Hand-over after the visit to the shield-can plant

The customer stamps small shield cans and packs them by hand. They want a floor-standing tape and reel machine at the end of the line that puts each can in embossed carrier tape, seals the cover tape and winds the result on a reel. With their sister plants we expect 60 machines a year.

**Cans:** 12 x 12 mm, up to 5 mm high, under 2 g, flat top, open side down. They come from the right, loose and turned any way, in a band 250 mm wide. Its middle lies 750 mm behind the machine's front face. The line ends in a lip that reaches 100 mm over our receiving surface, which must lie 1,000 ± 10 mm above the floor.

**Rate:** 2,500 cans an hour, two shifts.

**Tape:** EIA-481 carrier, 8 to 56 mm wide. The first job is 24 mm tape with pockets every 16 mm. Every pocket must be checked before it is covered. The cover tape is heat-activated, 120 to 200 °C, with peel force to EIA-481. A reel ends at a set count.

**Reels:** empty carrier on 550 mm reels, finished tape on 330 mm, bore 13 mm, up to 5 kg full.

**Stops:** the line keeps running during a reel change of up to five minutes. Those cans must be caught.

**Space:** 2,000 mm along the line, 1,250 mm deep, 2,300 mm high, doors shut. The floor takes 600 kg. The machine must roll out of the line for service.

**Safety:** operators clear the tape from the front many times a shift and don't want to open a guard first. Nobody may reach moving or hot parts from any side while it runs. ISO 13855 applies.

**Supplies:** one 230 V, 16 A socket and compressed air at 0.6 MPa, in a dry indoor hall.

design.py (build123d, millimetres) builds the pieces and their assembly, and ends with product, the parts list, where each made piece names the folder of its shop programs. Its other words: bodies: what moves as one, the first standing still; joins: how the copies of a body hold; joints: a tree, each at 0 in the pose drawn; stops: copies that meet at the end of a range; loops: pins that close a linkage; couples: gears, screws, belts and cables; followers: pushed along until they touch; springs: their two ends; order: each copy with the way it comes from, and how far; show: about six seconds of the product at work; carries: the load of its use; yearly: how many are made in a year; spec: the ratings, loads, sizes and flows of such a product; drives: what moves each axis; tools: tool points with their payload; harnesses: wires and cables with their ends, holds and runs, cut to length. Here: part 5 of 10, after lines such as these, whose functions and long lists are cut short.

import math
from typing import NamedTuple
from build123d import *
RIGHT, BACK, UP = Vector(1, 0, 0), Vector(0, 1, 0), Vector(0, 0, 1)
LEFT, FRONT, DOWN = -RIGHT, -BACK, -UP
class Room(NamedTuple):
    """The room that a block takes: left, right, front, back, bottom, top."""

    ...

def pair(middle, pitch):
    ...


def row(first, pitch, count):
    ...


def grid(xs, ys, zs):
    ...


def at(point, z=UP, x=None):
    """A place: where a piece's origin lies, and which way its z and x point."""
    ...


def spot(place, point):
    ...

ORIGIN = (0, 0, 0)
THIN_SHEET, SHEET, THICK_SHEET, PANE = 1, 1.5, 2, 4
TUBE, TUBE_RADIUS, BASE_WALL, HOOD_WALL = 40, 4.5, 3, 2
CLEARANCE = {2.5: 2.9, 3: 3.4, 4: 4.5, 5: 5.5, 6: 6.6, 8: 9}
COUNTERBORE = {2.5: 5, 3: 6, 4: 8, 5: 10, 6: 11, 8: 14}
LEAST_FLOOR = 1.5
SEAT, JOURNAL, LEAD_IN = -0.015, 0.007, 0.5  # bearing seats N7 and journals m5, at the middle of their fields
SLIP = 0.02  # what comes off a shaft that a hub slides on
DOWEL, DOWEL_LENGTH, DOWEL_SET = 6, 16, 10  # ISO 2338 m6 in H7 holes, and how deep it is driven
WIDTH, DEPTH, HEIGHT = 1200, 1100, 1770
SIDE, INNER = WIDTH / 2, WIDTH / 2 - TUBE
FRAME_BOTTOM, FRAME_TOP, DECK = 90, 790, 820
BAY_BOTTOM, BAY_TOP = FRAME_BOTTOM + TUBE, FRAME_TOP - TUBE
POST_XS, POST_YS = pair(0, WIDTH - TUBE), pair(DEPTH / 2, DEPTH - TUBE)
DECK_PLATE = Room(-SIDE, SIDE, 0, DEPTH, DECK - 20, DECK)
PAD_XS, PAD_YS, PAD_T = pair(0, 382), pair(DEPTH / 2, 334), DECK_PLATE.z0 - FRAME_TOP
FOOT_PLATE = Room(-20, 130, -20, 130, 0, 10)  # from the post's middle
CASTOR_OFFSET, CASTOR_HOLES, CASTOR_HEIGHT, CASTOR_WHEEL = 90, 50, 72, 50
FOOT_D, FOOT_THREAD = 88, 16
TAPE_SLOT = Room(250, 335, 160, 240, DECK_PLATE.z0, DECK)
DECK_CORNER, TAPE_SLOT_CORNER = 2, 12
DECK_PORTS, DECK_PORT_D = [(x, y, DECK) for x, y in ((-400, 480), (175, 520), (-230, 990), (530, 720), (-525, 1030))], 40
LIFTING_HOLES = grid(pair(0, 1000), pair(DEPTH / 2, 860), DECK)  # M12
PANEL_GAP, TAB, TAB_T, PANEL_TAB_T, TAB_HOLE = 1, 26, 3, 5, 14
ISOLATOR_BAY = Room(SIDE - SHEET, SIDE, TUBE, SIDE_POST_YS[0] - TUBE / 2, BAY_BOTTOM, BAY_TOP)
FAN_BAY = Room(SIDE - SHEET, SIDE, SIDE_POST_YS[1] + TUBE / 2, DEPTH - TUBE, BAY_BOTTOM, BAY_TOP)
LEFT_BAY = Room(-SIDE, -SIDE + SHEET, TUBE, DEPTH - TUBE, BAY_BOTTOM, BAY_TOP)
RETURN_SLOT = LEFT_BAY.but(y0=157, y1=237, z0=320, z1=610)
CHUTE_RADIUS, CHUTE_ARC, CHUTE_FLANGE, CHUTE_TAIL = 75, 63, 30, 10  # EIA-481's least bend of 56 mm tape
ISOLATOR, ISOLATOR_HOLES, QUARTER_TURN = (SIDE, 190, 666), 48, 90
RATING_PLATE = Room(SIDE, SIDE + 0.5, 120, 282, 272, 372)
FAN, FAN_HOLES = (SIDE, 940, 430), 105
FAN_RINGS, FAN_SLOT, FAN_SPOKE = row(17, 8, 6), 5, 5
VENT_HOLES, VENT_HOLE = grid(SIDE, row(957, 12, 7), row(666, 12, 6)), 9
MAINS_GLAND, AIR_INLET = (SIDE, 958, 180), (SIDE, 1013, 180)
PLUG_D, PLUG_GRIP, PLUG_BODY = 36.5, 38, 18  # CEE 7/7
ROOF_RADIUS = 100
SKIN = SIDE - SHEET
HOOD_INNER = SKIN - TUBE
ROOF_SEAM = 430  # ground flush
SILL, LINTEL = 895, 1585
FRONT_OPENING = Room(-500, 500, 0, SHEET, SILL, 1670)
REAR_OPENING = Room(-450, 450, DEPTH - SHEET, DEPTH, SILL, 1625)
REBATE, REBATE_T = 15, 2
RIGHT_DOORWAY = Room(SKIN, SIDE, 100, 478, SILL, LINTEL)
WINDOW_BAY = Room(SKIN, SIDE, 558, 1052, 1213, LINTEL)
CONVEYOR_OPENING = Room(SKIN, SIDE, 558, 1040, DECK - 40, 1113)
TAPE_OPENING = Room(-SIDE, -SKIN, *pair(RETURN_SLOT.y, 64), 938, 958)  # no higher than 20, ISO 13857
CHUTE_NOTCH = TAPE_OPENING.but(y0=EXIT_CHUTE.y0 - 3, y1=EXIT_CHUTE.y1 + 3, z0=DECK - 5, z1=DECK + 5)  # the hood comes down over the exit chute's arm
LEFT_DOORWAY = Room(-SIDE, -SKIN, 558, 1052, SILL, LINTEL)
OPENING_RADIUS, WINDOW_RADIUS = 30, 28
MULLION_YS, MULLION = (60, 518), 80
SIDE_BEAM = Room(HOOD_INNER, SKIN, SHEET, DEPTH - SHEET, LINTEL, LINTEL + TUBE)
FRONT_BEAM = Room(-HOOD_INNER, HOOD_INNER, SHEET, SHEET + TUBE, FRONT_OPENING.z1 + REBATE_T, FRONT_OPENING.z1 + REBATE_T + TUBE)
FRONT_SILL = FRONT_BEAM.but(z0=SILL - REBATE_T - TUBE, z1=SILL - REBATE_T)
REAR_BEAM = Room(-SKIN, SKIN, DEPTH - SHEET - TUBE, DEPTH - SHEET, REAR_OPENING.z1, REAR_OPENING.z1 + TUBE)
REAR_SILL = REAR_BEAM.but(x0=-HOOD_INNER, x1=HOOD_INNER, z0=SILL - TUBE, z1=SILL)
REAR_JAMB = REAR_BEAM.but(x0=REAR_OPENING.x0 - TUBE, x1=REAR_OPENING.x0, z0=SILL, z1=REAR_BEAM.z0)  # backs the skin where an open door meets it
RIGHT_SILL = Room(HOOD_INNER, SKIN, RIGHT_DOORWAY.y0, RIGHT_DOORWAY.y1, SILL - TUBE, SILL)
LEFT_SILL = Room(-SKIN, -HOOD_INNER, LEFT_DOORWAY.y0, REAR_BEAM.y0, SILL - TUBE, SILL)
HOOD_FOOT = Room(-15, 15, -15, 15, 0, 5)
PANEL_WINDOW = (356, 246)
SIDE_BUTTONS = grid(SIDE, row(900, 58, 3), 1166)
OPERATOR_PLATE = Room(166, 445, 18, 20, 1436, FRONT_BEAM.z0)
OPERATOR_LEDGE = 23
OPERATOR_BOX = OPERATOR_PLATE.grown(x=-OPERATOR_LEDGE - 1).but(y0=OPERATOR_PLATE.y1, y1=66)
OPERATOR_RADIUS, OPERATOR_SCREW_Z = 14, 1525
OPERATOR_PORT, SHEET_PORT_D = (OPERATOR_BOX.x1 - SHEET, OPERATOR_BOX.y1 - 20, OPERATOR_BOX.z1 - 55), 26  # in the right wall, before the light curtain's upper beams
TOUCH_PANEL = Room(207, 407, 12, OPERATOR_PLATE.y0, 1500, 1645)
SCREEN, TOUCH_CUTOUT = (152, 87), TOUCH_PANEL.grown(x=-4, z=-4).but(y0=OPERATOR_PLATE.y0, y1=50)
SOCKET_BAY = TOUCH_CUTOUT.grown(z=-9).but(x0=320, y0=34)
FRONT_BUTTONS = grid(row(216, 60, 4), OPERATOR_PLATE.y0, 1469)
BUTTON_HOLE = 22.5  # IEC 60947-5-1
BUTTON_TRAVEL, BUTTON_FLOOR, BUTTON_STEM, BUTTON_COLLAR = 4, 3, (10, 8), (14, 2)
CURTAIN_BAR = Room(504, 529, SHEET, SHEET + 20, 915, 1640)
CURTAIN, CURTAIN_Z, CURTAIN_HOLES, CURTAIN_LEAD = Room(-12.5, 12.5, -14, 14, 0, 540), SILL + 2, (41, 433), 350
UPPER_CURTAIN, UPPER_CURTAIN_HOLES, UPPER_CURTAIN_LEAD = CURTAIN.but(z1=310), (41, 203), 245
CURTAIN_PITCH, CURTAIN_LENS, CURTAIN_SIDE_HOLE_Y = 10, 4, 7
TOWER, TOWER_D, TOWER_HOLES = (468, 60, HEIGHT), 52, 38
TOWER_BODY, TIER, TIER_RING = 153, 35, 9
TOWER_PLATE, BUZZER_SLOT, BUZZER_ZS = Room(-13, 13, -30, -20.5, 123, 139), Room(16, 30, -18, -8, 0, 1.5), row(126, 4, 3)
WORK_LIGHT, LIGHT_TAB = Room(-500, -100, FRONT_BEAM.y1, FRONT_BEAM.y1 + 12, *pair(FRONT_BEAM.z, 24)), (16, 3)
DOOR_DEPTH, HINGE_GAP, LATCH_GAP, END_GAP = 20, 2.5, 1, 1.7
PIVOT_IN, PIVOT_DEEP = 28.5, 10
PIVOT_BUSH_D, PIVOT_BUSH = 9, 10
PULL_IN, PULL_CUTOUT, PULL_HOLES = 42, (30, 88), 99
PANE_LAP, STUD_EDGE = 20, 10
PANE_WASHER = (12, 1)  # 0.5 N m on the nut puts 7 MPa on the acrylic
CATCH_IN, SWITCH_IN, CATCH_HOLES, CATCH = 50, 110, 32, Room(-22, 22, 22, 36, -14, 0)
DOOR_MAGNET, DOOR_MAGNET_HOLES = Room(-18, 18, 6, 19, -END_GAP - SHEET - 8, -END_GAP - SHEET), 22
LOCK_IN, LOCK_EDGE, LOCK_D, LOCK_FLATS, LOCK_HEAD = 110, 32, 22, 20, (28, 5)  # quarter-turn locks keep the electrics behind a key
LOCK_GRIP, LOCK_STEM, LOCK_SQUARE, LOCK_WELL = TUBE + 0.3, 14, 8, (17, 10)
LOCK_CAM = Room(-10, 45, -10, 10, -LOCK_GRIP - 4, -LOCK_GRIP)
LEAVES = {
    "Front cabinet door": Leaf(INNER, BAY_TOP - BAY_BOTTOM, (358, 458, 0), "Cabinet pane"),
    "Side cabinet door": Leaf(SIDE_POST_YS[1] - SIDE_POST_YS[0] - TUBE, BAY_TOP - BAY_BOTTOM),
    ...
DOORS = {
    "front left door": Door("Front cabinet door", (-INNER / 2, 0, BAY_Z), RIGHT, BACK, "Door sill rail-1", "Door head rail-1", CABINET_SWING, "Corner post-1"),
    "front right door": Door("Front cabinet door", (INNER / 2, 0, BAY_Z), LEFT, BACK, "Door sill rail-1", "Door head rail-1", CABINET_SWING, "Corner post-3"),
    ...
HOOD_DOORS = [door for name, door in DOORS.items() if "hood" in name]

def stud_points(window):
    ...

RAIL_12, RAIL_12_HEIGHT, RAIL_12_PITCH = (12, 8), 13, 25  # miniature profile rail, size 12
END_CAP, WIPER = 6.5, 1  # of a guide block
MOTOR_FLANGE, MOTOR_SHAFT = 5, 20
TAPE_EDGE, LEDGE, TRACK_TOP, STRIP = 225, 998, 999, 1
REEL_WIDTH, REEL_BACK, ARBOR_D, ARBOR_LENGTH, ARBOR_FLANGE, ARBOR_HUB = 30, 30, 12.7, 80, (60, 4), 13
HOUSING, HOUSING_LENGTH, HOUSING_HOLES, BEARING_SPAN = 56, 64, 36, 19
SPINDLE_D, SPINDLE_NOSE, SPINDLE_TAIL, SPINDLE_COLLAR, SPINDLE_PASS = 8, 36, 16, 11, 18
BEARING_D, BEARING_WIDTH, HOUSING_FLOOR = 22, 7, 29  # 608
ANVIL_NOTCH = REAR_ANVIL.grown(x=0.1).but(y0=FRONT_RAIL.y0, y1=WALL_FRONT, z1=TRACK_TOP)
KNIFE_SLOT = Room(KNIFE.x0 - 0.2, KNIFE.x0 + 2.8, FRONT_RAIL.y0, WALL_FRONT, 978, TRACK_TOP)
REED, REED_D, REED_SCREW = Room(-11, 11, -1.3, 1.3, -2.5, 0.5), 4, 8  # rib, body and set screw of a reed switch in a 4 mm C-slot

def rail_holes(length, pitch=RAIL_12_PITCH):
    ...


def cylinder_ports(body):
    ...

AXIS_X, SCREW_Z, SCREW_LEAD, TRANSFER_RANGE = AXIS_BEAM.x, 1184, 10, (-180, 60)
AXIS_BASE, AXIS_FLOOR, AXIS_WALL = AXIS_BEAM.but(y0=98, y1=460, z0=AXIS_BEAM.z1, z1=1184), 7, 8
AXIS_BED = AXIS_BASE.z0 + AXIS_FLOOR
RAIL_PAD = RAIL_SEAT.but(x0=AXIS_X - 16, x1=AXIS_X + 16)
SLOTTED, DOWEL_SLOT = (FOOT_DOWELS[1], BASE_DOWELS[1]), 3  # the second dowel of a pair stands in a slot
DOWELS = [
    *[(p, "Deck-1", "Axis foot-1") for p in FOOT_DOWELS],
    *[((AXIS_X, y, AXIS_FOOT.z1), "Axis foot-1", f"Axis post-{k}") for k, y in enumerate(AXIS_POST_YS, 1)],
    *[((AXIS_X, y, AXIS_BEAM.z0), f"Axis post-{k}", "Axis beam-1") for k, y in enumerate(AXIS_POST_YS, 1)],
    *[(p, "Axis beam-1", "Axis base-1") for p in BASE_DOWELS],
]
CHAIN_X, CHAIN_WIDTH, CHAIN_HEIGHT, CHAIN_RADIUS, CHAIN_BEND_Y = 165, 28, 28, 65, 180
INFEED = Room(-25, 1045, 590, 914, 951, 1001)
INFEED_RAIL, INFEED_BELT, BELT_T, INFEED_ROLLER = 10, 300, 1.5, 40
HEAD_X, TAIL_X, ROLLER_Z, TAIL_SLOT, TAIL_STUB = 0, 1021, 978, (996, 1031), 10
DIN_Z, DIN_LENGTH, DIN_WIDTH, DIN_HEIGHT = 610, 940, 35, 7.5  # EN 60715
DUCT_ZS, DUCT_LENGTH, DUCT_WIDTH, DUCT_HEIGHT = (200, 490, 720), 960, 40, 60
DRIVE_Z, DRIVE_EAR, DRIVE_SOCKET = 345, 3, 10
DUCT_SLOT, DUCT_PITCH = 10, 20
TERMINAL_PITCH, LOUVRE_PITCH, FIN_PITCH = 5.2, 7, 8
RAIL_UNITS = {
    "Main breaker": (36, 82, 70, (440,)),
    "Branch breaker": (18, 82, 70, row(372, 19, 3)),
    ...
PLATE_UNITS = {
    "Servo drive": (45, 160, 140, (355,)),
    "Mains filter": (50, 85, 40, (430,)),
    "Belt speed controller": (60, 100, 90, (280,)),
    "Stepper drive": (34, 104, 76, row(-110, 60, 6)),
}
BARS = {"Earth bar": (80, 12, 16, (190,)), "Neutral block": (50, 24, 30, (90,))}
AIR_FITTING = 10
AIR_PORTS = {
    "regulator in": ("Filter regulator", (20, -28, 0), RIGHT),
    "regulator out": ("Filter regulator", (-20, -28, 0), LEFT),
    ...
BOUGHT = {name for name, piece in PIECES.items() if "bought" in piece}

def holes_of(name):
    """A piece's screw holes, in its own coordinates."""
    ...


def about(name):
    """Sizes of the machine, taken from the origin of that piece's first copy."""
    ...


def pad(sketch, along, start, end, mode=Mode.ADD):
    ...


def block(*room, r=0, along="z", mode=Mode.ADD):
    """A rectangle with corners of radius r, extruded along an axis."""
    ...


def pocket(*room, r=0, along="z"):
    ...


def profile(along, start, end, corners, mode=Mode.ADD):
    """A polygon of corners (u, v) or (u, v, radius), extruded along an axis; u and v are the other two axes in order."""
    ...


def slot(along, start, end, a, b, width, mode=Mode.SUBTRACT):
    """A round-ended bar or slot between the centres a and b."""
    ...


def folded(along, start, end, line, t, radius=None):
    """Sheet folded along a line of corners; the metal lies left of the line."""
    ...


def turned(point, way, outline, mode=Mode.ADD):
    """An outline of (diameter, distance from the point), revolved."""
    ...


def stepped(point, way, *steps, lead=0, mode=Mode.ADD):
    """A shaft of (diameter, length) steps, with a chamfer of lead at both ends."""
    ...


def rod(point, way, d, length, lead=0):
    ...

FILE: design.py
def bore(points, way, d, depth):
    with Locations(*[at(p, way) for p in (points if isinstance(points, list) else [points])]):
        Cylinder(d / 2, depth, align=(Align.CENTER, Align.CENTER, Align.MIN), mode=Mode.SUBTRACT)


def seat(point, way, d, depth, *behind):
    """A bearing's seat with its lead-in, and the (diameter, length) steps behind it."""
    turned(point, way, [(d + SEAT + 2 * LEAD_IN, 0), (d + SEAT, LEAD_IN), (d + SEAT, depth)], Mode.SUBTRACT)
    if behind:
        stepped(Vector(point) + way * depth, way, *behind, mode=Mode.SUBTRACT)


def dowel_holes(copy, blind=None):
    """Reamed through, or that deep."""
    for (x, y, z), lower, upper in DOWELS:
        if copy == upper and (x, y, z) in SLOTTED:
            slot("z", z, z + DOWEL_LENGTH, *[(x, end) for end in pair(y, DOWEL_SLOT)], DOWEL + SLIP)
        elif copy in (lower, upper):
            bore((x, y, z), DOWN if copy == lower else UP, DOWEL, blind or 2 * DOWEL_LENGTH)


def ring(outside, inside, length):
    rod(ORIGIN, UP, outside, length)
    bore(ORIGIN, UP, inside, length)


def coil(spring):
    ring(spring.outer, spring.outer - 2 * spring.wire, spring.fitted)


def hexagon(point, way, flats, length, mode=Mode.ADD):
    with BuildSketch() as outline:
        RegularPolygon(flats / 2, 6, major_radius=False)
    add(at(point, way) * extrude(outline.sketch, length, mode=Mode.PRIVATE), mode=mode)


def box_tube(room, along, wall):
    block(room, r=TUBE_RADIUS, along=along)
    pocket(room.grown(**{axis: -wall for axis in "xyz" if axis != along}), r=TUBE_RADIUS - wall, along=along)


def screw_holes(builder, name):
    """The clearance holes, counterbores, countersinks and tapped holes that the screw list asks of a piece."""
    for hole in holes_of(name):
        if hole.kind == "tapped":
            depth = hole.depth
            floor = hole.at + hole.way * (depth + LEAST_FLOOR)
            if name not in BOUGHT and not builder.part.is_inside(floor):
                depth += LEAST_FLOOR
            outline = [(hole.d, -0.5), (hole.d, depth)]
        elif hole.kind == "countersunk":
            outline = [(2.24 * hole.d, 0), (CLEARANCE[hole.d], (2.24 * hole.d - CLEARANCE[hole.d]) / 2), (CLEARANCE[hole.d], hole.depth)]
        elif hole.sunk:
            outline = [(COUNTERBORE[hole.d], 0), (COUNTERBORE[hole.d], hole.sunk), (CLEARANCE[hole.d], hole.sunk), (CLEARANCE[hole.d], hole.depth)]
        else:
            outline = [(CLEARANCE[hole.d], 0), (CLEARANCE[hole.d], hole.depth)]
        turned(hole.at, hole.way, outline, Mode.SUBTRACT)

# ---------------------------------------------------------------- shapes that several pieces share


def door_leaf(leaf):
    """A pan of sheet, its face on y = 0 and its latch edge toward +x."""
    x0, x1, z1, relief = HINGE_GAP - leaf.width / 2, leaf.width / 2 - LATCH_GAP, leaf.height / 2 - END_GAP, 2 * SHEET + 0.5
    folded("z", relief - z1, z1 - relief, [(x0, DOOR_DEPTH), (x0, 0), (x1, 0), (x1, DOOR_DEPTH)], SHEET)
    folded("x", x0 + relief, x1 - relief, [(DOOR_DEPTH, z1), (0, z1), (0, -z1), (DOOR_DEPTH, -z1)], SHEET)
    bore((PIVOT_IN - leaf.width / 2, PIVOT_DEEP, -z1), UP, 6.3, 2 * z1)
    pocket(*pair(leaf.width / 2 - PULL_IN, PULL_CUTOUT[0]), 0, SHEET, *pair(0, PULL_CUTOUT[1]), r=4, along="y")
    if leaf.window:
        w, h, shift = leaf.window
        pocket(*pair(shift, w), 0, SHEET, *pair(0, h), r=WINDOW_RADIUS, along="y")


def lock_section(point, way, length, play=0, mode=Mode.ADD):
    """A quarter-turn lock's thread, with the four flats that keep it from turning in the door."""
    with BuildSketch() as outline:
        Circle((LOCK_D + play) / 2)
        Rectangle(LOCK_FLATS + play, LOCK_FLATS + play, mode=Mode.INTERSECT)
    add(at(point, way) * extrude(outline.sketch, length, mode=Mode.PRIVATE), mode=mode)


def pane(window):
    block(*pair(0, window[0] + 2 * PANE_LAP), 0, PANE, *pair(0, window[1] + 2 * PANE_LAP), r=5, along="y")
    bore(stud_points(window), BACK, 6, PANE)


def hood_face(opening):
    profile("y", opening.y0, opening.y1, [(-SIDE, DECK), (SIDE, DECK), (SIDE, HEIGHT, ROOF_RADIUS), (-SIDE, HEIGHT, ROOF_RADIUS)])
    pocket(opening)


def base_rail(length):
    box_tube(Room(*pair(0, length), *pair(0, TUBE), *pair(0, TUBE)), "x", BASE_WALL)


def rebate_angle(length):
    profile("x", *pair(0, length), [(0, 0), (REBATE, 0), (REBATE, REBATE_T), (REBATE_T, REBATE_T), (REBATE_T, REBATE), (0, REBATE)])


def flat_panel(bay):
    block(bay.grown(y=-PANEL_GAP, z=-PANEL_GAP), r=2, along="x")


def button_body():
    """A 22 mm operator: the panel's face is z = 0."""
    turned(ORIGIN, UP, [(21, -42), (21, -14), (22, -14), (22, 0), (29, 0), (29, 8), (27, 11)])
    bore((0, 0, BUTTON_FLOOR), UP, 22, 8)
    stepped((0, 0, BUTTON_FLOOR), DOWN, (BUTTON_STEM[0] + 0.1, BUTTON_STEM[1]), (BUTTON_COLLAR[0] + 0.2, BUTTON_COLLAR[1] + BUTTON_TRAVEL), mode=Mode.SUBTRACT)


def button_cap(outline=((21.8, 7), (21.8, 11), (18, 12))):
    """A cap on the stem that works the contacts."""
    turned(ORIGIN, UP, outline)
    stepped((0, 0, BUTTON_FLOOR + BUTTON_TRAVEL), DOWN, (BUTTON_STEM[0], BUTTON_STEM[1] + BUTTON_TRAVEL), BUTTON_COLLAR)


def tower_tier():
    rod(ORIGIN, UP, TOWER_D, TIER)


def pivot_holes(tube):
    """The holes for the doors that hang on a tube: M5 for the pivots in the base, plain for the bushes in the hood."""
    for door in DOORS.values():
        for carrier, way in ((door.sill, DOWN), (door.head, UP)):
            if carrier == tube:
                bore(door.pivot_end(way).position, way, PIVOT_BUSH_D if door in HOOD_DOORS else 5, BASE_WALL)


def profile_rail(length, section=RAIL_12):
    """Lies on z = 0 and runs along y."""
    w, h = section
    side = [(w / 2, 0), (w / 2, h - 4), (w / 2 - 1, h - 3), (w / 2 - 1, h - 2.5), (w / 2, h - 1.5), (w / 2, h)]
    profile("y", *pair(0, length), side + [(-u, v) for u, v in reversed(side)])


def rail_block(size, section, height):
    """A steel body between two end caps that return the balls, each with its wiper."""
    w, h, body = section[0] + 0.06, section[1], Room(*pair(0, size[0]), *pair(0, size[1]), 3, height)
    block(body.grown(y=-END_CAP))
    block(body.grown(-0.3, -WIPER, -0.3), r=1, along="y")
    block(body.grown(x=-1.5, z=-0.8), r=1, along="y")
    side = [(w / 2, 0), (w / 2, h - 4), (w / 2 - 1, h - 3), (w / 2 - 1, h - 2.5), (w / 2, h - 1.5), (w / 2, h + 0.03)]
    profile("y", body.y0, body.y1, side + [(-u, v) for u, v in reversed(side)], Mode.SUBTRACT)


def motor_case(square, length, pilot, shaft, relief=0):
    """Its flange face is z = 0 and its shaft points up; the relief makes room for screw heads behind the flange."""
    block(*pair(0, square), *pair(0, square), -length, 0, r=square / 14)
    if relief:
        for x, y, _ in grid(pair(0, square), pair(0, square), 0):
            pocket(*pair(x, 2 * relief), *pair(y, 2 * relief), -length, -MOTOR_FLANGE, r=3.5)
    rod(ORIGIN, UP, pilot - 0.05, 1.6)
    bore((0, 0, -20), UP, shaft + 0.06, 22)


def motor_shaft(d, length):
    rod((0, 0, -20), UP, d, 20 + length, lead=0.4)
    pocket(d / 2 - 0.5, d, -d, d, length - 14, length)


def compact_cylinder(body, bore_d, rod_d, stroke, way, switch):
    """A square body with slots for switches; the rod leaves it that way."""
    block(body, r=3)
    pocket(*pair(switch.position.X, -2 * REED.z0), *pair(switch.position.Y, 2 * REED.y1), body.z0, body.z1)
    bore((spot(switch, REED.foot).X, switch.position.Y, body.z0), UP, REED_D, body.z1 - body.z0)
    for x in pair(body.x, bore_d / 2):
        pocket(*pair(x, 3), body.y0, body.y0 + 2.5, body.z0, body.z1)
    bore((body.x, body.y, body.z - stroke / 2 - 3), UP, bore_d, stroke + 6)
    bore(body.middle, way, rod_d + 0.06, body.z1 - body.z0)
    bore(cylinder_ports(body), LEFT, 5, 4.5)


def reed_switch():
    """Its set screw lifts the round body against the slot's lips."""
    rod((REED.x0, 0, REED.z0), RIGHT, REED_D, REED.x1 - REED.x0)
    block(REED.but(x1=REED_SCREW - 2))


def tape_rail(rail, slot_side, shear_notch):
    profile("y", rail.y0, rail.y1, [(rail.x0, rail.z0), (rail.x1, rail.z0), (rail.x1, rail.z1, 8), (rail.x0, rail.z1)])
    pocket(rail.but(z0=LEDGE, **slot_side))
    pocket(KNIFE_SLOT)
    pocket(shear_notch)
    pocket(ANVIL_NOTCH)


def chute_bow(chute, z, way):
    """The rolled part of a chute: it leaves the straight part at height z, upward or downward."""
    with BuildSketch(Plane.XY.offset(z)) as section:
        with Locations((chute.x0 + THICK_SHEET / 2, chute.y)):
            Rectangle(THICK_SHEET, chute.y1 - chute.y0)
    axis = Axis((chute.x0 + CHUTE_RADIUS, 0, z), way.cross(RIGHT))
    add(revolve(section.sketch, axis, CHUTE_ARC, mode=Mode.PRIVATE))
    add(extrude(section.sketch, CHUTE_TAIL, way, mode=Mode.PRIVATE).rotate(axis, CHUTE_ARC))


def roller_axle(length):
    stepped((0, 0, -9), UP, (6, 9), (7.98, length), (13, 5.5), lead=0.5)
    hexagon((0, 0, length + 2.5), UP, 4, 3, Mode.SUBTRACT)


def curtain_body(room, way):
    """A light curtain's bar with its row of lenses looking that way."""
    block(room, r=3)
    bore(grid(way.X * room.x1, room.y, row(CURTAIN_PITCH, CURTAIN_PITCH, room.z1 // CURTAIN_PITCH - 1)), -way, CURTAIN_LENS, 0.5)


def tape_reel(d, hub):
    """EIA-481: bore 13 with three keyways, inside width the tape's plus 0.4 at least."""
    turned(ORIGIN, UP, [(d, 0), (d, 2.4), (hub, 2.4), (hub, REEL_WIDTH - 2.4), (d, REEL_WIDTH - 2.4), (d, REEL_WIDTH)])
    bore(ORIGIN, UP, 13, REEL_WIDTH)
    with PolarLocations(0, 3):
        pocket(-10.5, 0, *pair(0, 2.2), 0, REEL_WIDTH)
    with PolarLocations((d + hub) / 4, 3):
        bore(ORIGIN, UP, (d - hub) / 3, REEL_WIDTH)


def spindle(flats, *tail):
    """Nose, two journals with a collar between them, and the steps of the tail."""
    journal = (SPINDLE_D + JOURNAL, BEARING_WIDTH)
    stepped((0, 0, -SPINDLE_NOSE), UP, (SPINDLE_D - SLIP, SPINDLE_NOSE), journal, (SPINDLE_COLLAR, BEARING_SPAN - BEARING_WIDTH), journal, *tail, lead=LEAD_IN)
    for flat in flats:
        pocket(flat)


def lock_nut(d, flats, metal, height):
    """A nut with a nylon insert."""
    hexagon(ORIGIN, UP, flats, metal)
    turned(ORIGIN, UP, [(0.94 * flats, metal), (0.8 * flats, height)])
    bore(ORIGIN, UP, d, height)


def axis_section():
    """The transfer axis's channel as it is extruded."""
    b, inside = AXIS_BASE, AXIS_BASE.x1 - AXIS_WALL
    side = [(b.x1, b.z0, 0.5), (b.x1, b.z1, 2), (inside, b.z1, 0.5), (inside, AXIS_BED, 1), (RAIL_PAD.x1, AXIS_BED, 0.5), (RAIL_PAD.x1, RAIL_PAD.z1, 0.5)]
    profile("y", b.y0, b.y1, side + [(2 * AXIS_X - x, z, r) for x, z, r in reversed(side)])


def chain_cheeks(y, outer):
    """The two cheeks at one end of a chain link, with a pin's eye in the outer ones and the pin on the inner ones."""
    half = CHAIN_WIDTH / 2
    for side in (RIGHT, LEFT):
        centre = Vector(0, y, 0)
        rod(centre + side * (half - (2 if outer else 4.1)), side, CHAIN_HEIGHT, 2)
        bore(centre + side * (half - 2), side, 8.1, 2) if outer else rod(centre + side * (half - 2.1), side, 8, 2.1)


def chain_body(y0, y1, bars, outer=None, inner=None):
    """A link's two sides from y0 to y1, cut back for its neighbours' cheeks, and the bars across them."""
    half, high = CHAIN_WIDTH / 2, CHAIN_HEIGHT / 2
    for x0, x1 in ((-half, 4.1 - half), (half - 4.1, half)):
        block(x0, x1, y0, y1, -high, high)
    for y in (y for y in (outer, inner) if y is not None):
        bore((-half, y, 0), RIGHT, CHAIN_HEIGHT + 0.6, CHAIN_WIDTH)
        near, far = (half - 2, half) if y == outer else (half - 4.1, half - 2.1)
        for x0, x1 in ((-far, -near), (near, far)):
            block(x0, x1, *sorted((y, (y0 + y1) / 2)), -high, high)
        chain_cheeks(y, y == outer)
    for bar in bars:
        block(4.1 - half, half - 4.1, *bar)


def belt_loop(along, start, end, a, b, wheel, t):
    slot(along, start, end, a, b, wheel + 2 * t, Mode.ADD)
    slot(along, start, end, a, b, wheel)


def idler(d, length, bearing_d, bearing_width, inside):
    """A tube with a bearing's seat in each end."""
    rod((0, 0, -length / 2), UP, d, length, lead=0.5)
    bore((0, 0, -length / 2), UP, inside, length)
    for way in (UP, DOWN):
        seat(way * -length / 2, way, bearing_d, bearing_width)


def infeed_rail(y, inward):
    """A side rail whose inner face lies at y."""
    y0, y1 = sorted((y, y - inward.Y * INFEED_RAIL))
    block(INFEED.but(y0=y0, y1=y1), r=6, along="y")
    seat((HEAD_X, y, ROLLER_Z), -inward, 28, 8, (24, 2))
    slot("y", y0, y1, *[(x, ROLLER_Z) for x in TAIL_SLOT], TAIL_STUB)


def rail_unit(name, pitch=TERMINAL_PITCH):
    """A housing with a row of terminal screws in each shoulder, its foot clipped behind the lips of an EN 60715 rail."""
    w, h, d, _ = RAIL_UNITS[name]
    side = [(DIN_HEIGHT, DIN_WIDTH / 2), (DIN_HEIGHT - 1, DIN_WIDTH / 2), (DIN_HEIGHT - 1, DIN_WIDTH / 2 - 0.6), (3, DIN_WIDTH / 2 + 1), (3, h / 2), (0.7 * d, h / 2), (0.7 * d, 0.3 * h), (d, 0.3 * h)]
    profile("x", *pair(0, w), side + [(y, -z) for y, z in reversed(side)])
    bore(grid(rail_holes(w + 0.1, pitch), 0.7 * d, pair(0, 0.8 * h)), FRONT, min(0.7 * pitch, 7), 3)


def status_lamps(name, count):
    _, h, d, _ = RAIL_UNITS[name]
    bore(grid(rail_holes(5 * count, 5), d, 0.24 * h), FRONT, 2.5, 0.6)


def louvres(name):
    """Cooling slots in both sides of a housing."""
    w, h, d, _ = RAIL_UNITS[name]
    with Locations(*grid(pair(0, w), 0.38 * d, rail_holes(0.8 * h, LOUVRE_PITCH))):
        Box(3, 0.45 * d, 2.5, mode=Mode.SUBTRACT)


def heat_sink(name):
    """Upright fins along a drive's left side."""
    w, h, d, _ = PLATE_UNITS[name]
    with Locations(*grid(-w / 2, [d / 2 + y for y in rail_holes(d - 12, FIN_PITCH)], 0)):
        Box(12, FIN_PITCH - 2, h, mode=Mode.SUBTRACT)


def plate_unit(name):
    w, h, d, _ = PLATE_UNITS[name]
    block(*pair(0, w), 0, DRIVE_EAR, *pair(0, h + 24))
    block(*pair(0, w), DRIVE_EAR, d, *pair(0, h))
    block(-9, 9, d, d + DRIVE_SOCKET, *pair(0, 0.9 * h))


def terminal_bar(name):
    w, h, d, _ = BARS[name]
    block(*pair(0, w + 24), 0, DRIVE_EAR, -6, 6, r=2, along="y")
    block(*pair(0, w), 0, d, *pair(0, h))
    bore(grid(rail_holes(w - 5, 7), d, 0), FRONT, 5, 2)


def breaker(name):
    w, _, d, _ = RAIL_UNITS[name]
    rail_unit(name, 18)
    profile("x", *pair(0, w - 6), [(d, -4), (d + 9, 4), (d + 7, 8), (d, 5)])


def push_in_ports(name):
    """An air unit's straight fittings for 8 mm hose."""
    for unit, point, way in AIR_PORTS.values():
        if unit == name:
            hexagon(point, way, 14, 5)
            rod(point, way, 13, AIR_FITTING, lead=0.5)


def silencer(point, way):
    hexagon(point, way, 12, 4)
    turned(point, way, [(11, 4), (8, 18)])


def wiring_duct(length):
    """Slotted duct along x; the lid's barbs catch in the grooves of its fingers."""
    top, half = DUCT_HEIGHT - SHEET, DUCT_WIDTH / 2
    side = [(0, half), (top - 5, half), (top - 5, half - 0.6), (top - 3, half - 0.6), (top - 3, half), (top, half), (top, half - SHEET), (2, half - SHEET)]
    profile("x", *pair(0, length), side + [(y, -z) for y, z in reversed(side)])
    with Locations((0, DUCT_HEIGHT / 2 + 6, 0)), GridLocations(DUCT_PITCH, 0, int(length // DUCT_PITCH), 1):
        Box(DUCT_SLOT, DUCT_HEIGHT, DUCT_WIDTH, mode=Mode.SUBTRACT)


def duct_lid(length):
    top, half = DUCT_HEIGHT - SHEET, DUCT_WIDTH / 2
    side = [(top, half), (top - 3, half), (top - 3, half - 0.5), (top - 4.8, half), (top - 4.8, half + 0.9), (DUCT_HEIGHT, half + 0.9)]
    profile("x", *pair(0, length), side + [(y, -z) for y, z in reversed(side)])


# ---------------------------------------------------------------- pieces: base and cabinet


def make_corner_post():
    with BuildPart() as part:
        box_tube(Room(*pair(0, TUBE), *pair(0, TUBE), 0, FRAME_TOP - FRAME_BOTTOM), "z", BASE_WALL)
    return part.part


def make_side_post():
    with BuildPart() as part:
        box_tube(Room(*pair(0, TUBE), *pair(0, TUBE), 0, BAY_TOP - BAY_BOTTOM), "z", BASE_WALL)
    return part.part


def make_door_sill_rail():
    with BuildPart() as part:
        base_rail(2 * INNER)
        bore(grid(pair(0, 2 * (INNER - PIVOT_IN)), PIVOT_DEEP - TUBE / 2, TUBE / 2), DOWN, 5, BASE_WALL)
    return part.part


def make_door_head_rail():
    with BuildPart() as part:
        base_rail(2 * INNER)
        bore(grid(pair(0, 2 * (INNER - PIVOT_IN)), PIVOT_DEEP - TUBE / 2, -TUBE / 2), UP, 5, BASE_WALL)
        screw_holes(part, "Door head rail")
    return part.part


def make_left_rail():
    with BuildPart() as part:
        base_rail(DEPTH - 2 * TUBE)
    return part.part


def make_right_sill_rail():
    with BuildPart() as part:
        with about("Right sill rail"):
            box_tube(Room(INNER, SIDE, TUBE, DEPTH - TUBE, FRAME_BOTTOM, BAY_BOTTOM), "y", BASE_WALL)
            pivot_holes("Right sill rail-1")
    return part.part


def make_right_head_rail():
    with BuildPart() as part:
        with about("Right head rail"):
            box_tube(Room(INNER, SIDE, TUBE, DEPTH - TUBE, BAY_TOP, FRAME_TOP), "y", BASE_WALL)
            pivot_holes("Right head rail-1")
        screw_holes(part, "Right head rail")
    return part.part


def make_reel_rail():
    # Cross member for the reel posts
    with BuildPart() as part:
        base_rail(2 * INNER)
        screw_holes(part, "Reel rail")
    return part.part


def make_plate_rail():
    # Cross member for the backplate
    with BuildPart() as part:
        base_rail(2 * INNER)
        screw_holes(part, "Plate rail")
    return part.part


def make_deck_pad():
    with BuildPart() as part:
        block(*pair(0, TUBE), *pair(0, TUBE), 0, PAD_T, r=TUBE_RADIUS)
        screw_holes(part, "Deck pad")
    return part.part


def make_foot_plate():
    # Takes a levelling foot and a castor
    with BuildPart() as part:
        block(FOOT_PLATE, r=TUBE_RADIUS)
        bore(ORIGIN, UP, FOOT_THREAD, FOOT_PLATE.z1)
        screw_holes(part, "Foot plate")
    return part.part


def make_cabinet_floor():
    # Stitch-welded under the frame
    with BuildPart() as part:
        with about("Cabinet floor"):
            floor = Room(*POST_XS, *POST_YS, FRAME_BOTTOM - SHEET, FRAME_BOTTOM)
            block(floor)
            for x, y, _ in grid(POST_XS, POST_YS, 0):
                pocket(*pair(x, 2 * FOOT_PLATE.x1 + 2), *pair(y, 2 * FOOT_PLATE.y1 + 2), floor.z0, floor.z1, r=TUBE_RADIUS)
    return part.part


def make_levelling_foot():
    with BuildPart() as part:
        turned(ORIGIN, UP, [(70, 12), (70, 15), (34, 26), (FOOT_THREAD, 26), (FOOT_THREAD, 125)])
        hexagon((0, 0, 26), UP, 24, 16)
    return part.part


def make_foot_pad():
    with BuildPart() as part:
        turned(ORIGIN, UP, [(FOOT_D, 0), (FOOT_D, 9), (FOOT_D - 6, 12)])
    return part.part


def make_foot_nut():
    with BuildPart() as part:
        hexagon(ORIGIN, UP, 24, 14.8)
        bore(ORIGIN, UP, FOOT_THREAD, 14.8)
    return part.part


def make_castor_fork():
    # Stands clear of the floor while the feet are down
    with BuildPart() as part:
        block(-33, 33, -33, 33, -4, 0, r=6)
        rod((0, 0, -4), DOWN, 48, 14)
        for y in (-19, 16):
            profile("y", y, y + 3, [(-14, -18), (8, -56, 6), (30, -56, 6), (14, -18)])
        rod((18, -19, CASTOR_WHEEL / 2 - CASTOR_HEIGHT), BACK, 8, 38)
        screw_holes(part, "Castor fork")
    return part.part


def make_castor_wheel():
    with BuildPart() as part:
        rod(ORIGIN, UP, CASTOR_WHEEL, 30, lead=2)
        bore(ORIGIN, UP, 8, 30)
    return part.part


def make_deck():
    with BuildPart() as part:
        with about("Deck"):
            block(DECK_PLATE, r=DECK_CORNER)
            pocket(TAPE_SLOT, r=TAPE_SLOT_CORNER)
            bore(DECK_PORTS, DOWN, DECK_PORT_D, DECK - DECK_PLATE.z0)
            bore(LIFTING_HOLES, DOWN, 12, DECK - DECK_PLATE.z0)
            dowel_holes("Deck-1")
        screw_holes(part, "Deck")
    return part.part


def make_panel_tab():
    # Welded into a corner of a bay
    with BuildPart() as part:
        block(TAB_HOLE - TAB, TAB_HOLE, TAB_HOLE - TAB, TAB_HOLE, 0, PANEL_TAB_T, r=1)
        screw_holes(part, "Panel tab")
    return part.part


def make_isolator_panel():
    with BuildPart() as part:
        with about("Isolator panel"):
            flat_panel(ISOLATOR_BAY)
            bore(ISOLATOR, LEFT, 45, SHEET)
        screw_holes(part, "Isolator panel")
    return part.part


def make_fan_panel():
    with BuildPart() as part:
        with about("Fan panel"):
            flat_panel(FAN_BAY)
            with BuildSketch(mode=Mode.PRIVATE) as grille:
                with Locations(FAN[1:]):
                    for radius in reversed(FAN_RINGS):
                        Circle(radius + FAN_SLOT / 2)
                        Circle(radius - FAN_SLOT / 2, mode=Mode.SUBTRACT)
                    for angle in (45, -45):
                        Rectangle(2 * FAN_HOLES, FAN_SPOKE, rotation=angle, mode=Mode.SUBTRACT)
                with Locations(*[p[1:] for p in VENT_HOLES]):
                    Rectangle(VENT_HOLE, VENT_HOLE)
            pad(grille.sketch, "x", SKIN, SIDE, Mode.SUBTRACT)
            bore([MAINS_GLAND, AIR_INLET], LEFT, 16.5, SHEET)
        screw_holes(part, "Fan panel")
    return part.part


def make_left_panel():
    # The sealed tape returns through the slot to the underside of the take-up reel, and sags in it toward the loop sensor
    with BuildPart() as part:
        with about("Left panel"):
            flat_panel(LEFT_BAY)
            pocket(RETURN_SLOT, r=12, along="x")
        screw_holes(part, "Left panel")
    return part.part


def make_rating_plate():
    with BuildPart() as part:
        with about("Rating plate"):
            block(RATING_PLATE, r=2, along="x")
    return part.part


def make_isolator():
    with BuildPart() as part:
        block(-34, 34, -34, 34, 0, 7, r=4)
        stepped((0, 0, -52), UP, (44, 59), (58, 15))
        screw_holes(part, "Isolator")
    return part.part


def make_isolator_knob():
    with BuildPart() as part:
        rod((0, 0, 22), UP, 56, 6, lead=1)
        block(-27, 27, -6, 6, 28, 37, r=4)
    return part.part


def make_cabinet_fan():
    with BuildPart() as part:
        block(-60, 60, -60, 60, 0, 38, r=6)
        bore(ORIGIN, UP, 116, 38)
        rod((0, 0, 3), UP, 46, 35)
        block(-59, 59, -3, 3, 35, 38)
        with Locations((0, 0, 18)), PolarLocations(38, 7):
            Box(34, 30, 1.5, rotation=(45, 0, 0))
        screw_holes(part, "Cabinet fan")
    return part.part


def make_mains_gland():
    with BuildPart() as part:
        turned(ORIGIN, UP, [(16, -8), (16, 0), (15.2, 0), (15.2, 5.5), (21.2, 5.5), (21.2, 19), (15.2, 25)])
        hexagon(ORIGIN, UP, 19, 3.5)
        bore((0, 0, -8), UP, 8.5, 33)
    return part.part


def make_mains_plug():
    with BuildPart() as part:
        turned(ORIGIN, UP, [(12, 0), (15, 20), (30, PLUG_GRIP), (PLUG_D, PLUG_GRIP), (PLUG_D, PLUG_GRIP + PLUG_BODY)])
        for pin in grid(pair(0, 19), 0, PLUG_GRIP + PLUG_BODY):
            rod(pin, UP, 4.8, 19)
    return part.part


def make_air_inlet():
    with BuildPart() as part:
        stepped((0, 0, -28), UP, (14, 8), (16, 20), (22, 3))
        bore((0, 0, -28), UP, 8, 31)
    return part.part


def make_gland_nut():
    with BuildPart() as part:
        hexagon(ORIGIN, UP, 22, 5)
        bore(ORIGIN, UP, 16, 5)
    return part.part


# ---------------------------------------------------------------- pieces: hood


def make_hood_front():
    with BuildPart() as part:
        with about("Hood front"):
            hood_face(FRONT_OPENING)
        screw_holes(part, "Hood front")
    return part.part


def make_hood_back():
    with BuildPart() as part:
        with about("Hood back"):
            hood_face(REAR_OPENING)
    return part.part


def make_hood_right_side():
    with BuildPart() as part:
        with about("Hood right side"):
            folded("y", SHEET, DEPTH - SHEET, [(SIDE, DECK), (SIDE, HEIGHT), (ROOF_SEAM, HEIGHT)], SHEET, ROOF_RADIUS - SHEET)
            pocket(RIGHT_DOORWAY)
            pocket(WINDOW_BAY)
            pocket(CONVEYOR_OPENING, r=OPENING_RADIUS, along="x")
            bore(SIDE_BUTTONS, LEFT, BUTTON_HOLE, SHEET)
            bore(TOWER, DOWN, 16, SHEET)
        screw_holes(part, "Hood right side")
    return part.part


def make_hood_left_side():
    with BuildPart() as part:
        with about("Hood left side"):
            folded("y", SHEET, DEPTH - SHEET, [(-ROOF_SEAM, HEIGHT), (-SIDE, HEIGHT), (-SIDE, DECK)], SHEET, ROOF_RADIUS - SHEET)
            pocket(LEFT_DOORWAY)
            pocket(TAPE_OPENING, r=4, along="x")
            pocket(CHUTE_NOTCH)
    return part.part


def make_hood_roof():
    with BuildPart() as part:
        with about("Hood roof"):
            block(-ROOF_SEAM, ROOF_SEAM, SHEET, DEPTH - SHEET, HEIGHT - SHEET, HEIGHT)
    return part.part


def make_hood_mullion():
    with BuildPart() as part:
        box_tube(Room(*pair(0, TUBE), *pair(0, MULLION), 0, LINTEL - DECK), "z", HOOD_WALL)
        screw_holes(part, "Hood mullion")
    return part.part


def make_curtain_mullion():
    with BuildPart() as part:
        box_tube(Room(*pair(0, TUBE), *pair(0, MULLION), 0, LINTEL - DECK), "z", HOOD_WALL)
        screw_holes(part, "Curtain mullion")
    return part.part


def make_hood_post():
    with BuildPart() as part:
        box_tube(Room(*pair(0, TUBE), *pair(0, TUBE), 0, LINTEL - DECK), "z", HOOD_WALL)
    return part.part


def make_right_hood_beam():
    with BuildPart() as part:
        with about("Right hood beam"):
            box_tube(SIDE_BEAM, "y", HOOD_WALL)
            pivot_holes("Right hood beam-1")
        screw_holes(part, "Right hood beam")
    return part.part


def make_left_hood_beam():
    with BuildPart() as part:
        with about("Left hood beam"):
            box_tube(SIDE_BEAM.but(x0=-SKIN, x1=-HOOD_INNER), "y", HOOD_WALL)
            pivot_holes("Left hood beam-1")
        screw_holes(part, "Left hood beam")
    return part.part


def make_front_hood_beam():
    with BuildPart() as part:
        with about("Front hood beam"):
            box_tube(FRONT_BEAM, "x", HOOD_WALL)
        screw_holes(part, "Front hood beam")
    return part.part


def make_front_hood_sill():
    with BuildPart() as part:
        with about("Front hood sill"):
            box_tube(FRONT_SILL, "x", HOOD_WALL)
    return part.part


def make_rear_hood_beam():
    with BuildPart() as part:
        with about("Rear hood beam"):
            box_tube(REAR_BEAM, "x", HOOD_WALL)
            pivot_holes("Rear hood beam-1")
        screw_holes(part, "Rear hood beam")
    return part.part


def make_rear_hood_sill():
    with BuildPart() as part:
        with about("Rear hood sill"):
            box_tube(REAR_SILL, "x", HOOD_WALL)
            pivot_holes("Rear hood sill-1")
    return part.part


def make_rear_hood_jamb():
    with BuildPart() as part:
        with about("Rear hood jamb"):
            box_tube(REAR_JAMB, "z", HOOD_WALL)
    return part.part


def make_right_hood_sill():
    with BuildPart() as part:
        with about("Right hood sill"):
            box_tube(RIGHT_SILL, "y", HOOD_WALL)
            pivot_holes("Right hood sill-1")
    return part.part


def make_left_hood_sill():
    with BuildPart() as part:
        with about("Left hood sill"):
            box_tube(LEFT_SILL, "y", HOOD_WALL)
            pivot_holes("Left hood sill-1")
    return part.part


def make_long_rebate_angle():
    with BuildPart() as part:
        rebate_angle(2 * (FRONT_OPENING.x1 + REBATE_T))
    return part.part


def make_short_rebate_angle():
    with BuildPart() as part:
        rebate_angle(FRONT_BEAM.z0 - FRONT_SILL.z1 - 2 * REBATE)
    return part.part


def make_hood_foot():
    with BuildPart() as part:
        block(HOOD_FOOT, r=1)
        screw_holes(part, "Hood foot")
    return part.part


def make_window_ledge():
    # Welded to the skin behind each edge of the window panel
    with BuildPart() as part:
        block(-TAB_T, 0, -TAB_HOLE, TAB_HOLE, WINDOW_BAY.z0 - LINTEL - TAB_HOLE, 0)
        screw_holes(part, "Window ledge")
    return part.part


def make_window_panel():
    with BuildPart() as part:
        with about("Window panel"):
            flat_panel(WINDOW_BAY)
            pocket(SKIN, SIDE, *pair(WINDOW_BAY.y, PANEL_WINDOW[0]), *pair(WINDOW_BAY.z, PANEL_WINDOW[1]), r=WINDOW_RADIUS, along="x")
        screw_holes(part, "Window panel")
    return part.part


def make_operator_box():
    with BuildPart() as part:
        with about("Operator box"):
            box = OPERATOR_BOX
            folded("y", box.y0, box.y1, [(box.x0, box.z1), (box.x0, box.z0), (box.x1, box.z0), (box.x1, box.z1)], SHEET, OPERATOR_RADIUS - SHEET)
            bore(OPERATOR_PORT, RIGHT, SHEET_PORT_D, SHEET)
    return part.part


def make_operator_box_back():
    # Back and top of the operator box
    with BuildPart() as part:
        with about("Operator box back"):
            box = OPERATOR_BOX
            folded("x", box.x0, box.x1, [(FRONT_BEAM.y1, box.z1), (box.y1, box.z1), (box.y1, box.z)], SHEET)
            block(box.but(y0=box.y1, y1=box.y1 + SHEET, z1=box.z + 2 * OPERATOR_RADIUS), r=OPERATOR_RADIUS, along="y")
    return part.part


def make_operator_box_ledge():
    # Tapped for the operator plate
    with BuildPart() as part:
        block(0, OPERATOR_LEDGE, 0, TAB_T, -74, 74)
        screw_holes(part, "Operator box ledge")
    return part.part


def make_operator_plate():
    with BuildPart() as part:
        with about("Operator plate"):
            plate = OPERATOR_PLATE
            profile("y", plate.y0, plate.y1, [(plate.x0, plate.z0, OPERATOR_RADIUS), (plate.x1, plate.z0, OPERATOR_RADIUS), (plate.x1, plate.z1 - 1), (plate.x0, plate.z1 - 1)])
            pocket(TOUCH_CUTOUT.grown(x=0.5, z=0.5))
            bore(FRONT_BUTTONS, BACK, BUTTON_HOLE, plate.y1 - plate.y0)
        screw_holes(part, "Operator plate")
    return part.part


def make_touch_panel():
    with BuildPart() as part:
        with about("Touch panel"):
            block(TOUCH_PANEL, r=3, along="y")
            block(TOUCH_CUTOUT)
            pocket(SOCKET_BAY)
            pocket(*pair(TOUCH_PANEL.x, SCREEN[0]), TOUCH_PANEL.y0, TOUCH_PANEL.y0 + 2, *pair(TOUCH_PANEL.z, SCREEN[1]))
        screw_holes(part, "Touch panel")
    return part.part


def make_touch_screen():
    with BuildPart() as part:
        block(*pair(0, SCREEN[0]), 0, 1, *pair(0, SCREEN[1]))
    return part.part


def make_touch_panel_clamp():
    with BuildPart() as part:
        block(-6, 6, 8, 18, 0, 8, r=1)
        rod((0, 0, 4.5), BACK, 4, 8)
        screw_holes(part, "Touch panel clamp")
    return part.part


def make_push_button():
    with BuildPart() as part:
        button_body()
    return part.part


def make_start_cap():
    with BuildPart() as part:
        button_cap()
    return part.part


def make_stop_cap():
    with BuildPart() as part:
        button_cap()
    return part.part


def make_reset_cap():
    with BuildPart() as part:
        button_cap()
    return part.part


def make_emergency_stop():
    with BuildPart() as part:
        button_body()
    return part.part


def make_emergency_stop_mushroom():
    with BuildPart() as part:
        button_cap([(20, 7), (20, 16), (40, 17), (40, 25), (34, 29), (18, 31)])
    return part.part


def make_button_nut():
    with BuildPart() as part:
        ring(29, 22, 6)
    return part.part


def make_curtain_bar():
    # Carries the light curtain's emitter behind the right post
    with BuildPart() as part:
        with about("Curtain bar"):
            block(CURTAIN_BAR)
        screw_holes(part, "Curtain bar")
    return part.part


def make_light_curtain_emitter():
    with BuildPart() as part:
        curtain_body(CURTAIN, LEFT)
        screw_holes(part, "Light curtain emitter")
    return part.part


def make_light_curtain_receiver():
    with BuildPart() as part:
        curtain_body(CURTAIN, RIGHT)
        screw_holes(part, "Light curtain receiver")
    return part.part


def make_upper_curtain_emitter():
    with BuildPart() as part:
        curtain_body(UPPER_CURTAIN, LEFT)
        screw_holes(part, "Upper curtain emitter")
    return part.part


def make_upper_curtain_receiver():
    with BuildPart() as part:
        curtain_body(UPPER_CURTAIN, RIGHT)
        screw_holes(part, "Upper curtain receiver")
    return part.part


def make_signal_tower():
    with BuildPart() as part:
        turned(ORIGIN, UP, [(68, 0), (68, 5), (40, 5), (32, 22), (24, 24), (24, 70), (19, 70), (19, 92), (24, 92), (25, 108), (49, 120), (49, 142), (TOWER_D, 142), (TOWER_D, TOWER_BODY)])
        rod((0, -18, 35), BACK, 26, 36, lead=2)
        bore((0, -18, 35), BACK, 10, 3)
        rod((0, -17.5, 35), BACK, 7, 2.5)
        hexagon((0, -17.5, 35), BACK, 3, 2, Mode.SUBTRACT)
        pocket(TOWER_PLATE)
        for z in BUZZER_ZS:
            pocket(BUZZER_SLOT.but(z0=z, z1=z + BUZZER_SLOT.z1))
        screw_holes(part, "Signal tower")
    return part.part


def make_green_lamp():
    with BuildPart() as part:
        tower_tier()
    return part.part


def make_amber_lamp():
    with BuildPart() as part:
        tower_tier()
    return part.part


def make_red_lamp():
    # The top lamp
    with BuildPart() as part:
        tower_tier()
    return part.part


def make_lamp_ring():
    with BuildPart() as part:
        rod(ORIGIN, UP, TOWER_D, TIER_RING, lead=0.5)
    return part.part

def make_work_light():
    # Behind the front beam, over the sealer
    with BuildPart() as part:
        with about("Work light"):
            bar = WORK_LIGHT.grown(x=-LIGHT_TAB[0])
            block(WORK_LIGHT.but(y1=bar.y0 + LIGHT_TAB[1]), r=4, along="y")
            profile("x", bar.x0, bar.x1, [(bar.y0, bar.z0), (bar.y1, bar.z0, 8), (bar.y1, bar.z1, 2), (bar.y0, bar.z1)])
        screw_holes(part, "Work light")
    return part.part


# ---------------------------------------------------------------- pieces: doors and panes


def make_front_cabinet_door():
    with BuildPart() as part:
        door_leaf(LEAVES["Front cabinet door"])
        screw_holes(part, "Front cabinet door")
    return part.part


def make_side_cabinet_door():
    with BuildPart() as part:
        door_leaf(LEAVES["Side cabinet door"])
        screw_holes(part, "Side cabinet door")
    return part.part


def make_rear_cabinet_door():
    with BuildPart() as part:
        leaf = LEAVES["Rear cabinet door"]
        door_leaf(leaf)
        for point in grid(leaf.width / 2 - LOCK_IN, 0, pair(0, leaf.height - 2 * LOCK_EDGE)):
            lock_section(point, BACK, SHEET, play=0.3, mode=Mode.SUBTRACT)
        screw_holes(part, "Rear cabinet door")
    return part.part


def make_right_hood_door():
    with BuildPart() as part:
        door_leaf(LEAVES["Right hood door"])
        screw_holes(part, "Right hood door")
    return part.part


def make_left_hood_door():
    with BuildPart() as part:
        door_leaf(LEAVES["Left hood door"])
        screw_holes(part, "Left hood door")
    return part.part


def make_rear_hood_door():
    with BuildPart() as part:
        door_leaf(LEAVES["Rear hood door"])
        screw_holes(part, "Rear hood door")
    return part.part


def make_cabinet_pane():
    with BuildPart() as part:
        pane(LEAVES["Front cabinet door"].window)
    return part.part


def make_right_door_pane():
    with BuildPart() as part:
        pane(LEAVES["Right hood door"].window)
    return part.part


def make_left_door_pane():
    with BuildPart() as part:
        pane(LEAVES["Left hood door"].window)
    return part.part


def make_rear_door_pane():
    with BuildPart() as part:
        pane(LEAVES["Rear hood door"].window)
    return part.part


def make_panel_pane():
    with BuildPart() as part:
        pane(PANEL_WINDOW)
    return part.part


def make_weld_stud():
    with BuildPart() as part:
        stepped(ORIGIN, UP, (5.5, 0.8), (4, 11.2))
    return part.part


def make_pane_nut():
    with BuildPart() as part:
        lock_nut(4, 7, 3.2, 5)
        rod(ORIGIN, DOWN, *PANE_WASHER)
        bore(ORIGIN, DOWN, CLEARANCE[4], PANE_WASHER[1])
    return part.part


def make_door_pull():
    with BuildPart() as part:
        w, h = PULL_CUTOUT
        profile("z", -55, 55, [(-26, 0), (-24, -5), (12, -5), (14, -12, 1.5), (20, -12, 3), (26, 0)])
        block(*pair(0, w - 0.6), 0, 17, *pair(0, h - 0.6), r=4, along="y")
        pocket(-12, 11.5, -12, 15, *pair(0, h - 5), r=6, along="y")
        screw_holes(part, "Door pull")
    return part.part


def make_door_pivot():
    with BuildPart() as part:
        stepped((0, 0, -8), UP, (5, 8), (6, 4), (10, 4.5), lead=0.4)
        hexagon((0, 0, 6), UP, 3, 2.5, Mode.SUBTRACT)
    return part.part


def make_pivot_bush():
    # Welded flush into the hood's thin tube, it gives the pivot a full thread
    with BuildPart() as part:
        rod(ORIGIN, DOWN, PIVOT_BUSH_D, PIVOT_BUSH, lead=0.3)
        bore(ORIGIN, DOWN, 5, PIVOT_BUSH)
    return part.part


def make_pivot_washer():
    with BuildPart() as part:
        ring(12, 6.4, 1.6)
    return part.part


def make_magnetic_catch():
    with BuildPart() as part:
        block(CATCH, r=2)
        block(-10, 10, SHEET, CATCH.y0, CATCH.z0, CATCH.z)
        screw_holes(part, "Magnetic catch")
    return part.part


def make_door_switch():
    with BuildPart() as part:
        block(CATCH, r=2)
        screw_holes(part, "Door switch")
    return part.part


def make_door_magnet():
    # Under the door's top flange, facing the interlock
    with BuildPart() as part:
        block(DOOR_MAGNET, r=2)
        screw_holes(part, "Door magnet")
    return part.part


def make_door_lock():
    with BuildPart() as part:
        across, high = LOCK_HEAD
        turned(ORIGIN, UP, [(across, 0), (across, 2), (across - 4, high)])
        lock_section(ORIGIN, DOWN, LOCK_GRIP - 0.2)
        stepped((0, 0, high), DOWN, LOCK_WELL, (LOCK_STEM, LOCK_GRIP), mode=Mode.SUBTRACT)
    return part.part


def make_lock_insert():
    # One square takes the key, the other the cam
    with BuildPart() as part:
        floor, square = LOCK_HEAD[1] - LOCK_WELL[1], pair(0, LOCK_SQUARE) * 2
        stepped((0, 0, -LOCK_GRIP), UP, (LOCK_STEM - 0.06, LOCK_GRIP + floor), (LOCK_WELL[0] - 0.2, 2))
        block(*square, LOCK_CAM.z0 + 0.5, LOCK_HEAD[1] - 1, r=1)
        bore((0, 0, LOCK_CAM.z0), UP, CLEARANCE[6], LOCK_CAM.z1 - LOCK_CAM.z0)
        screw_holes(part, "Lock insert")
    return part.part


def make_lock_housing_nut():
    with BuildPart() as part:
        hexagon(ORIGIN, UP, 27, 5)
        bore(ORIGIN, UP, LOCK_D, 5)
    return part.part


def make_lock_cam():
    # Its bevelled edges lead it in behind the frame's rail
    with BuildPart() as part:
        block(LOCK_CAM, r=6)
        chamfer(part.faces().sort_by(Axis.Z)[-1].edges(), 1.5)
        pocket(*pair(0, LOCK_SQUARE + 0.1) * 2, LOCK_CAM.z0, LOCK_CAM.z1)
    return part.part
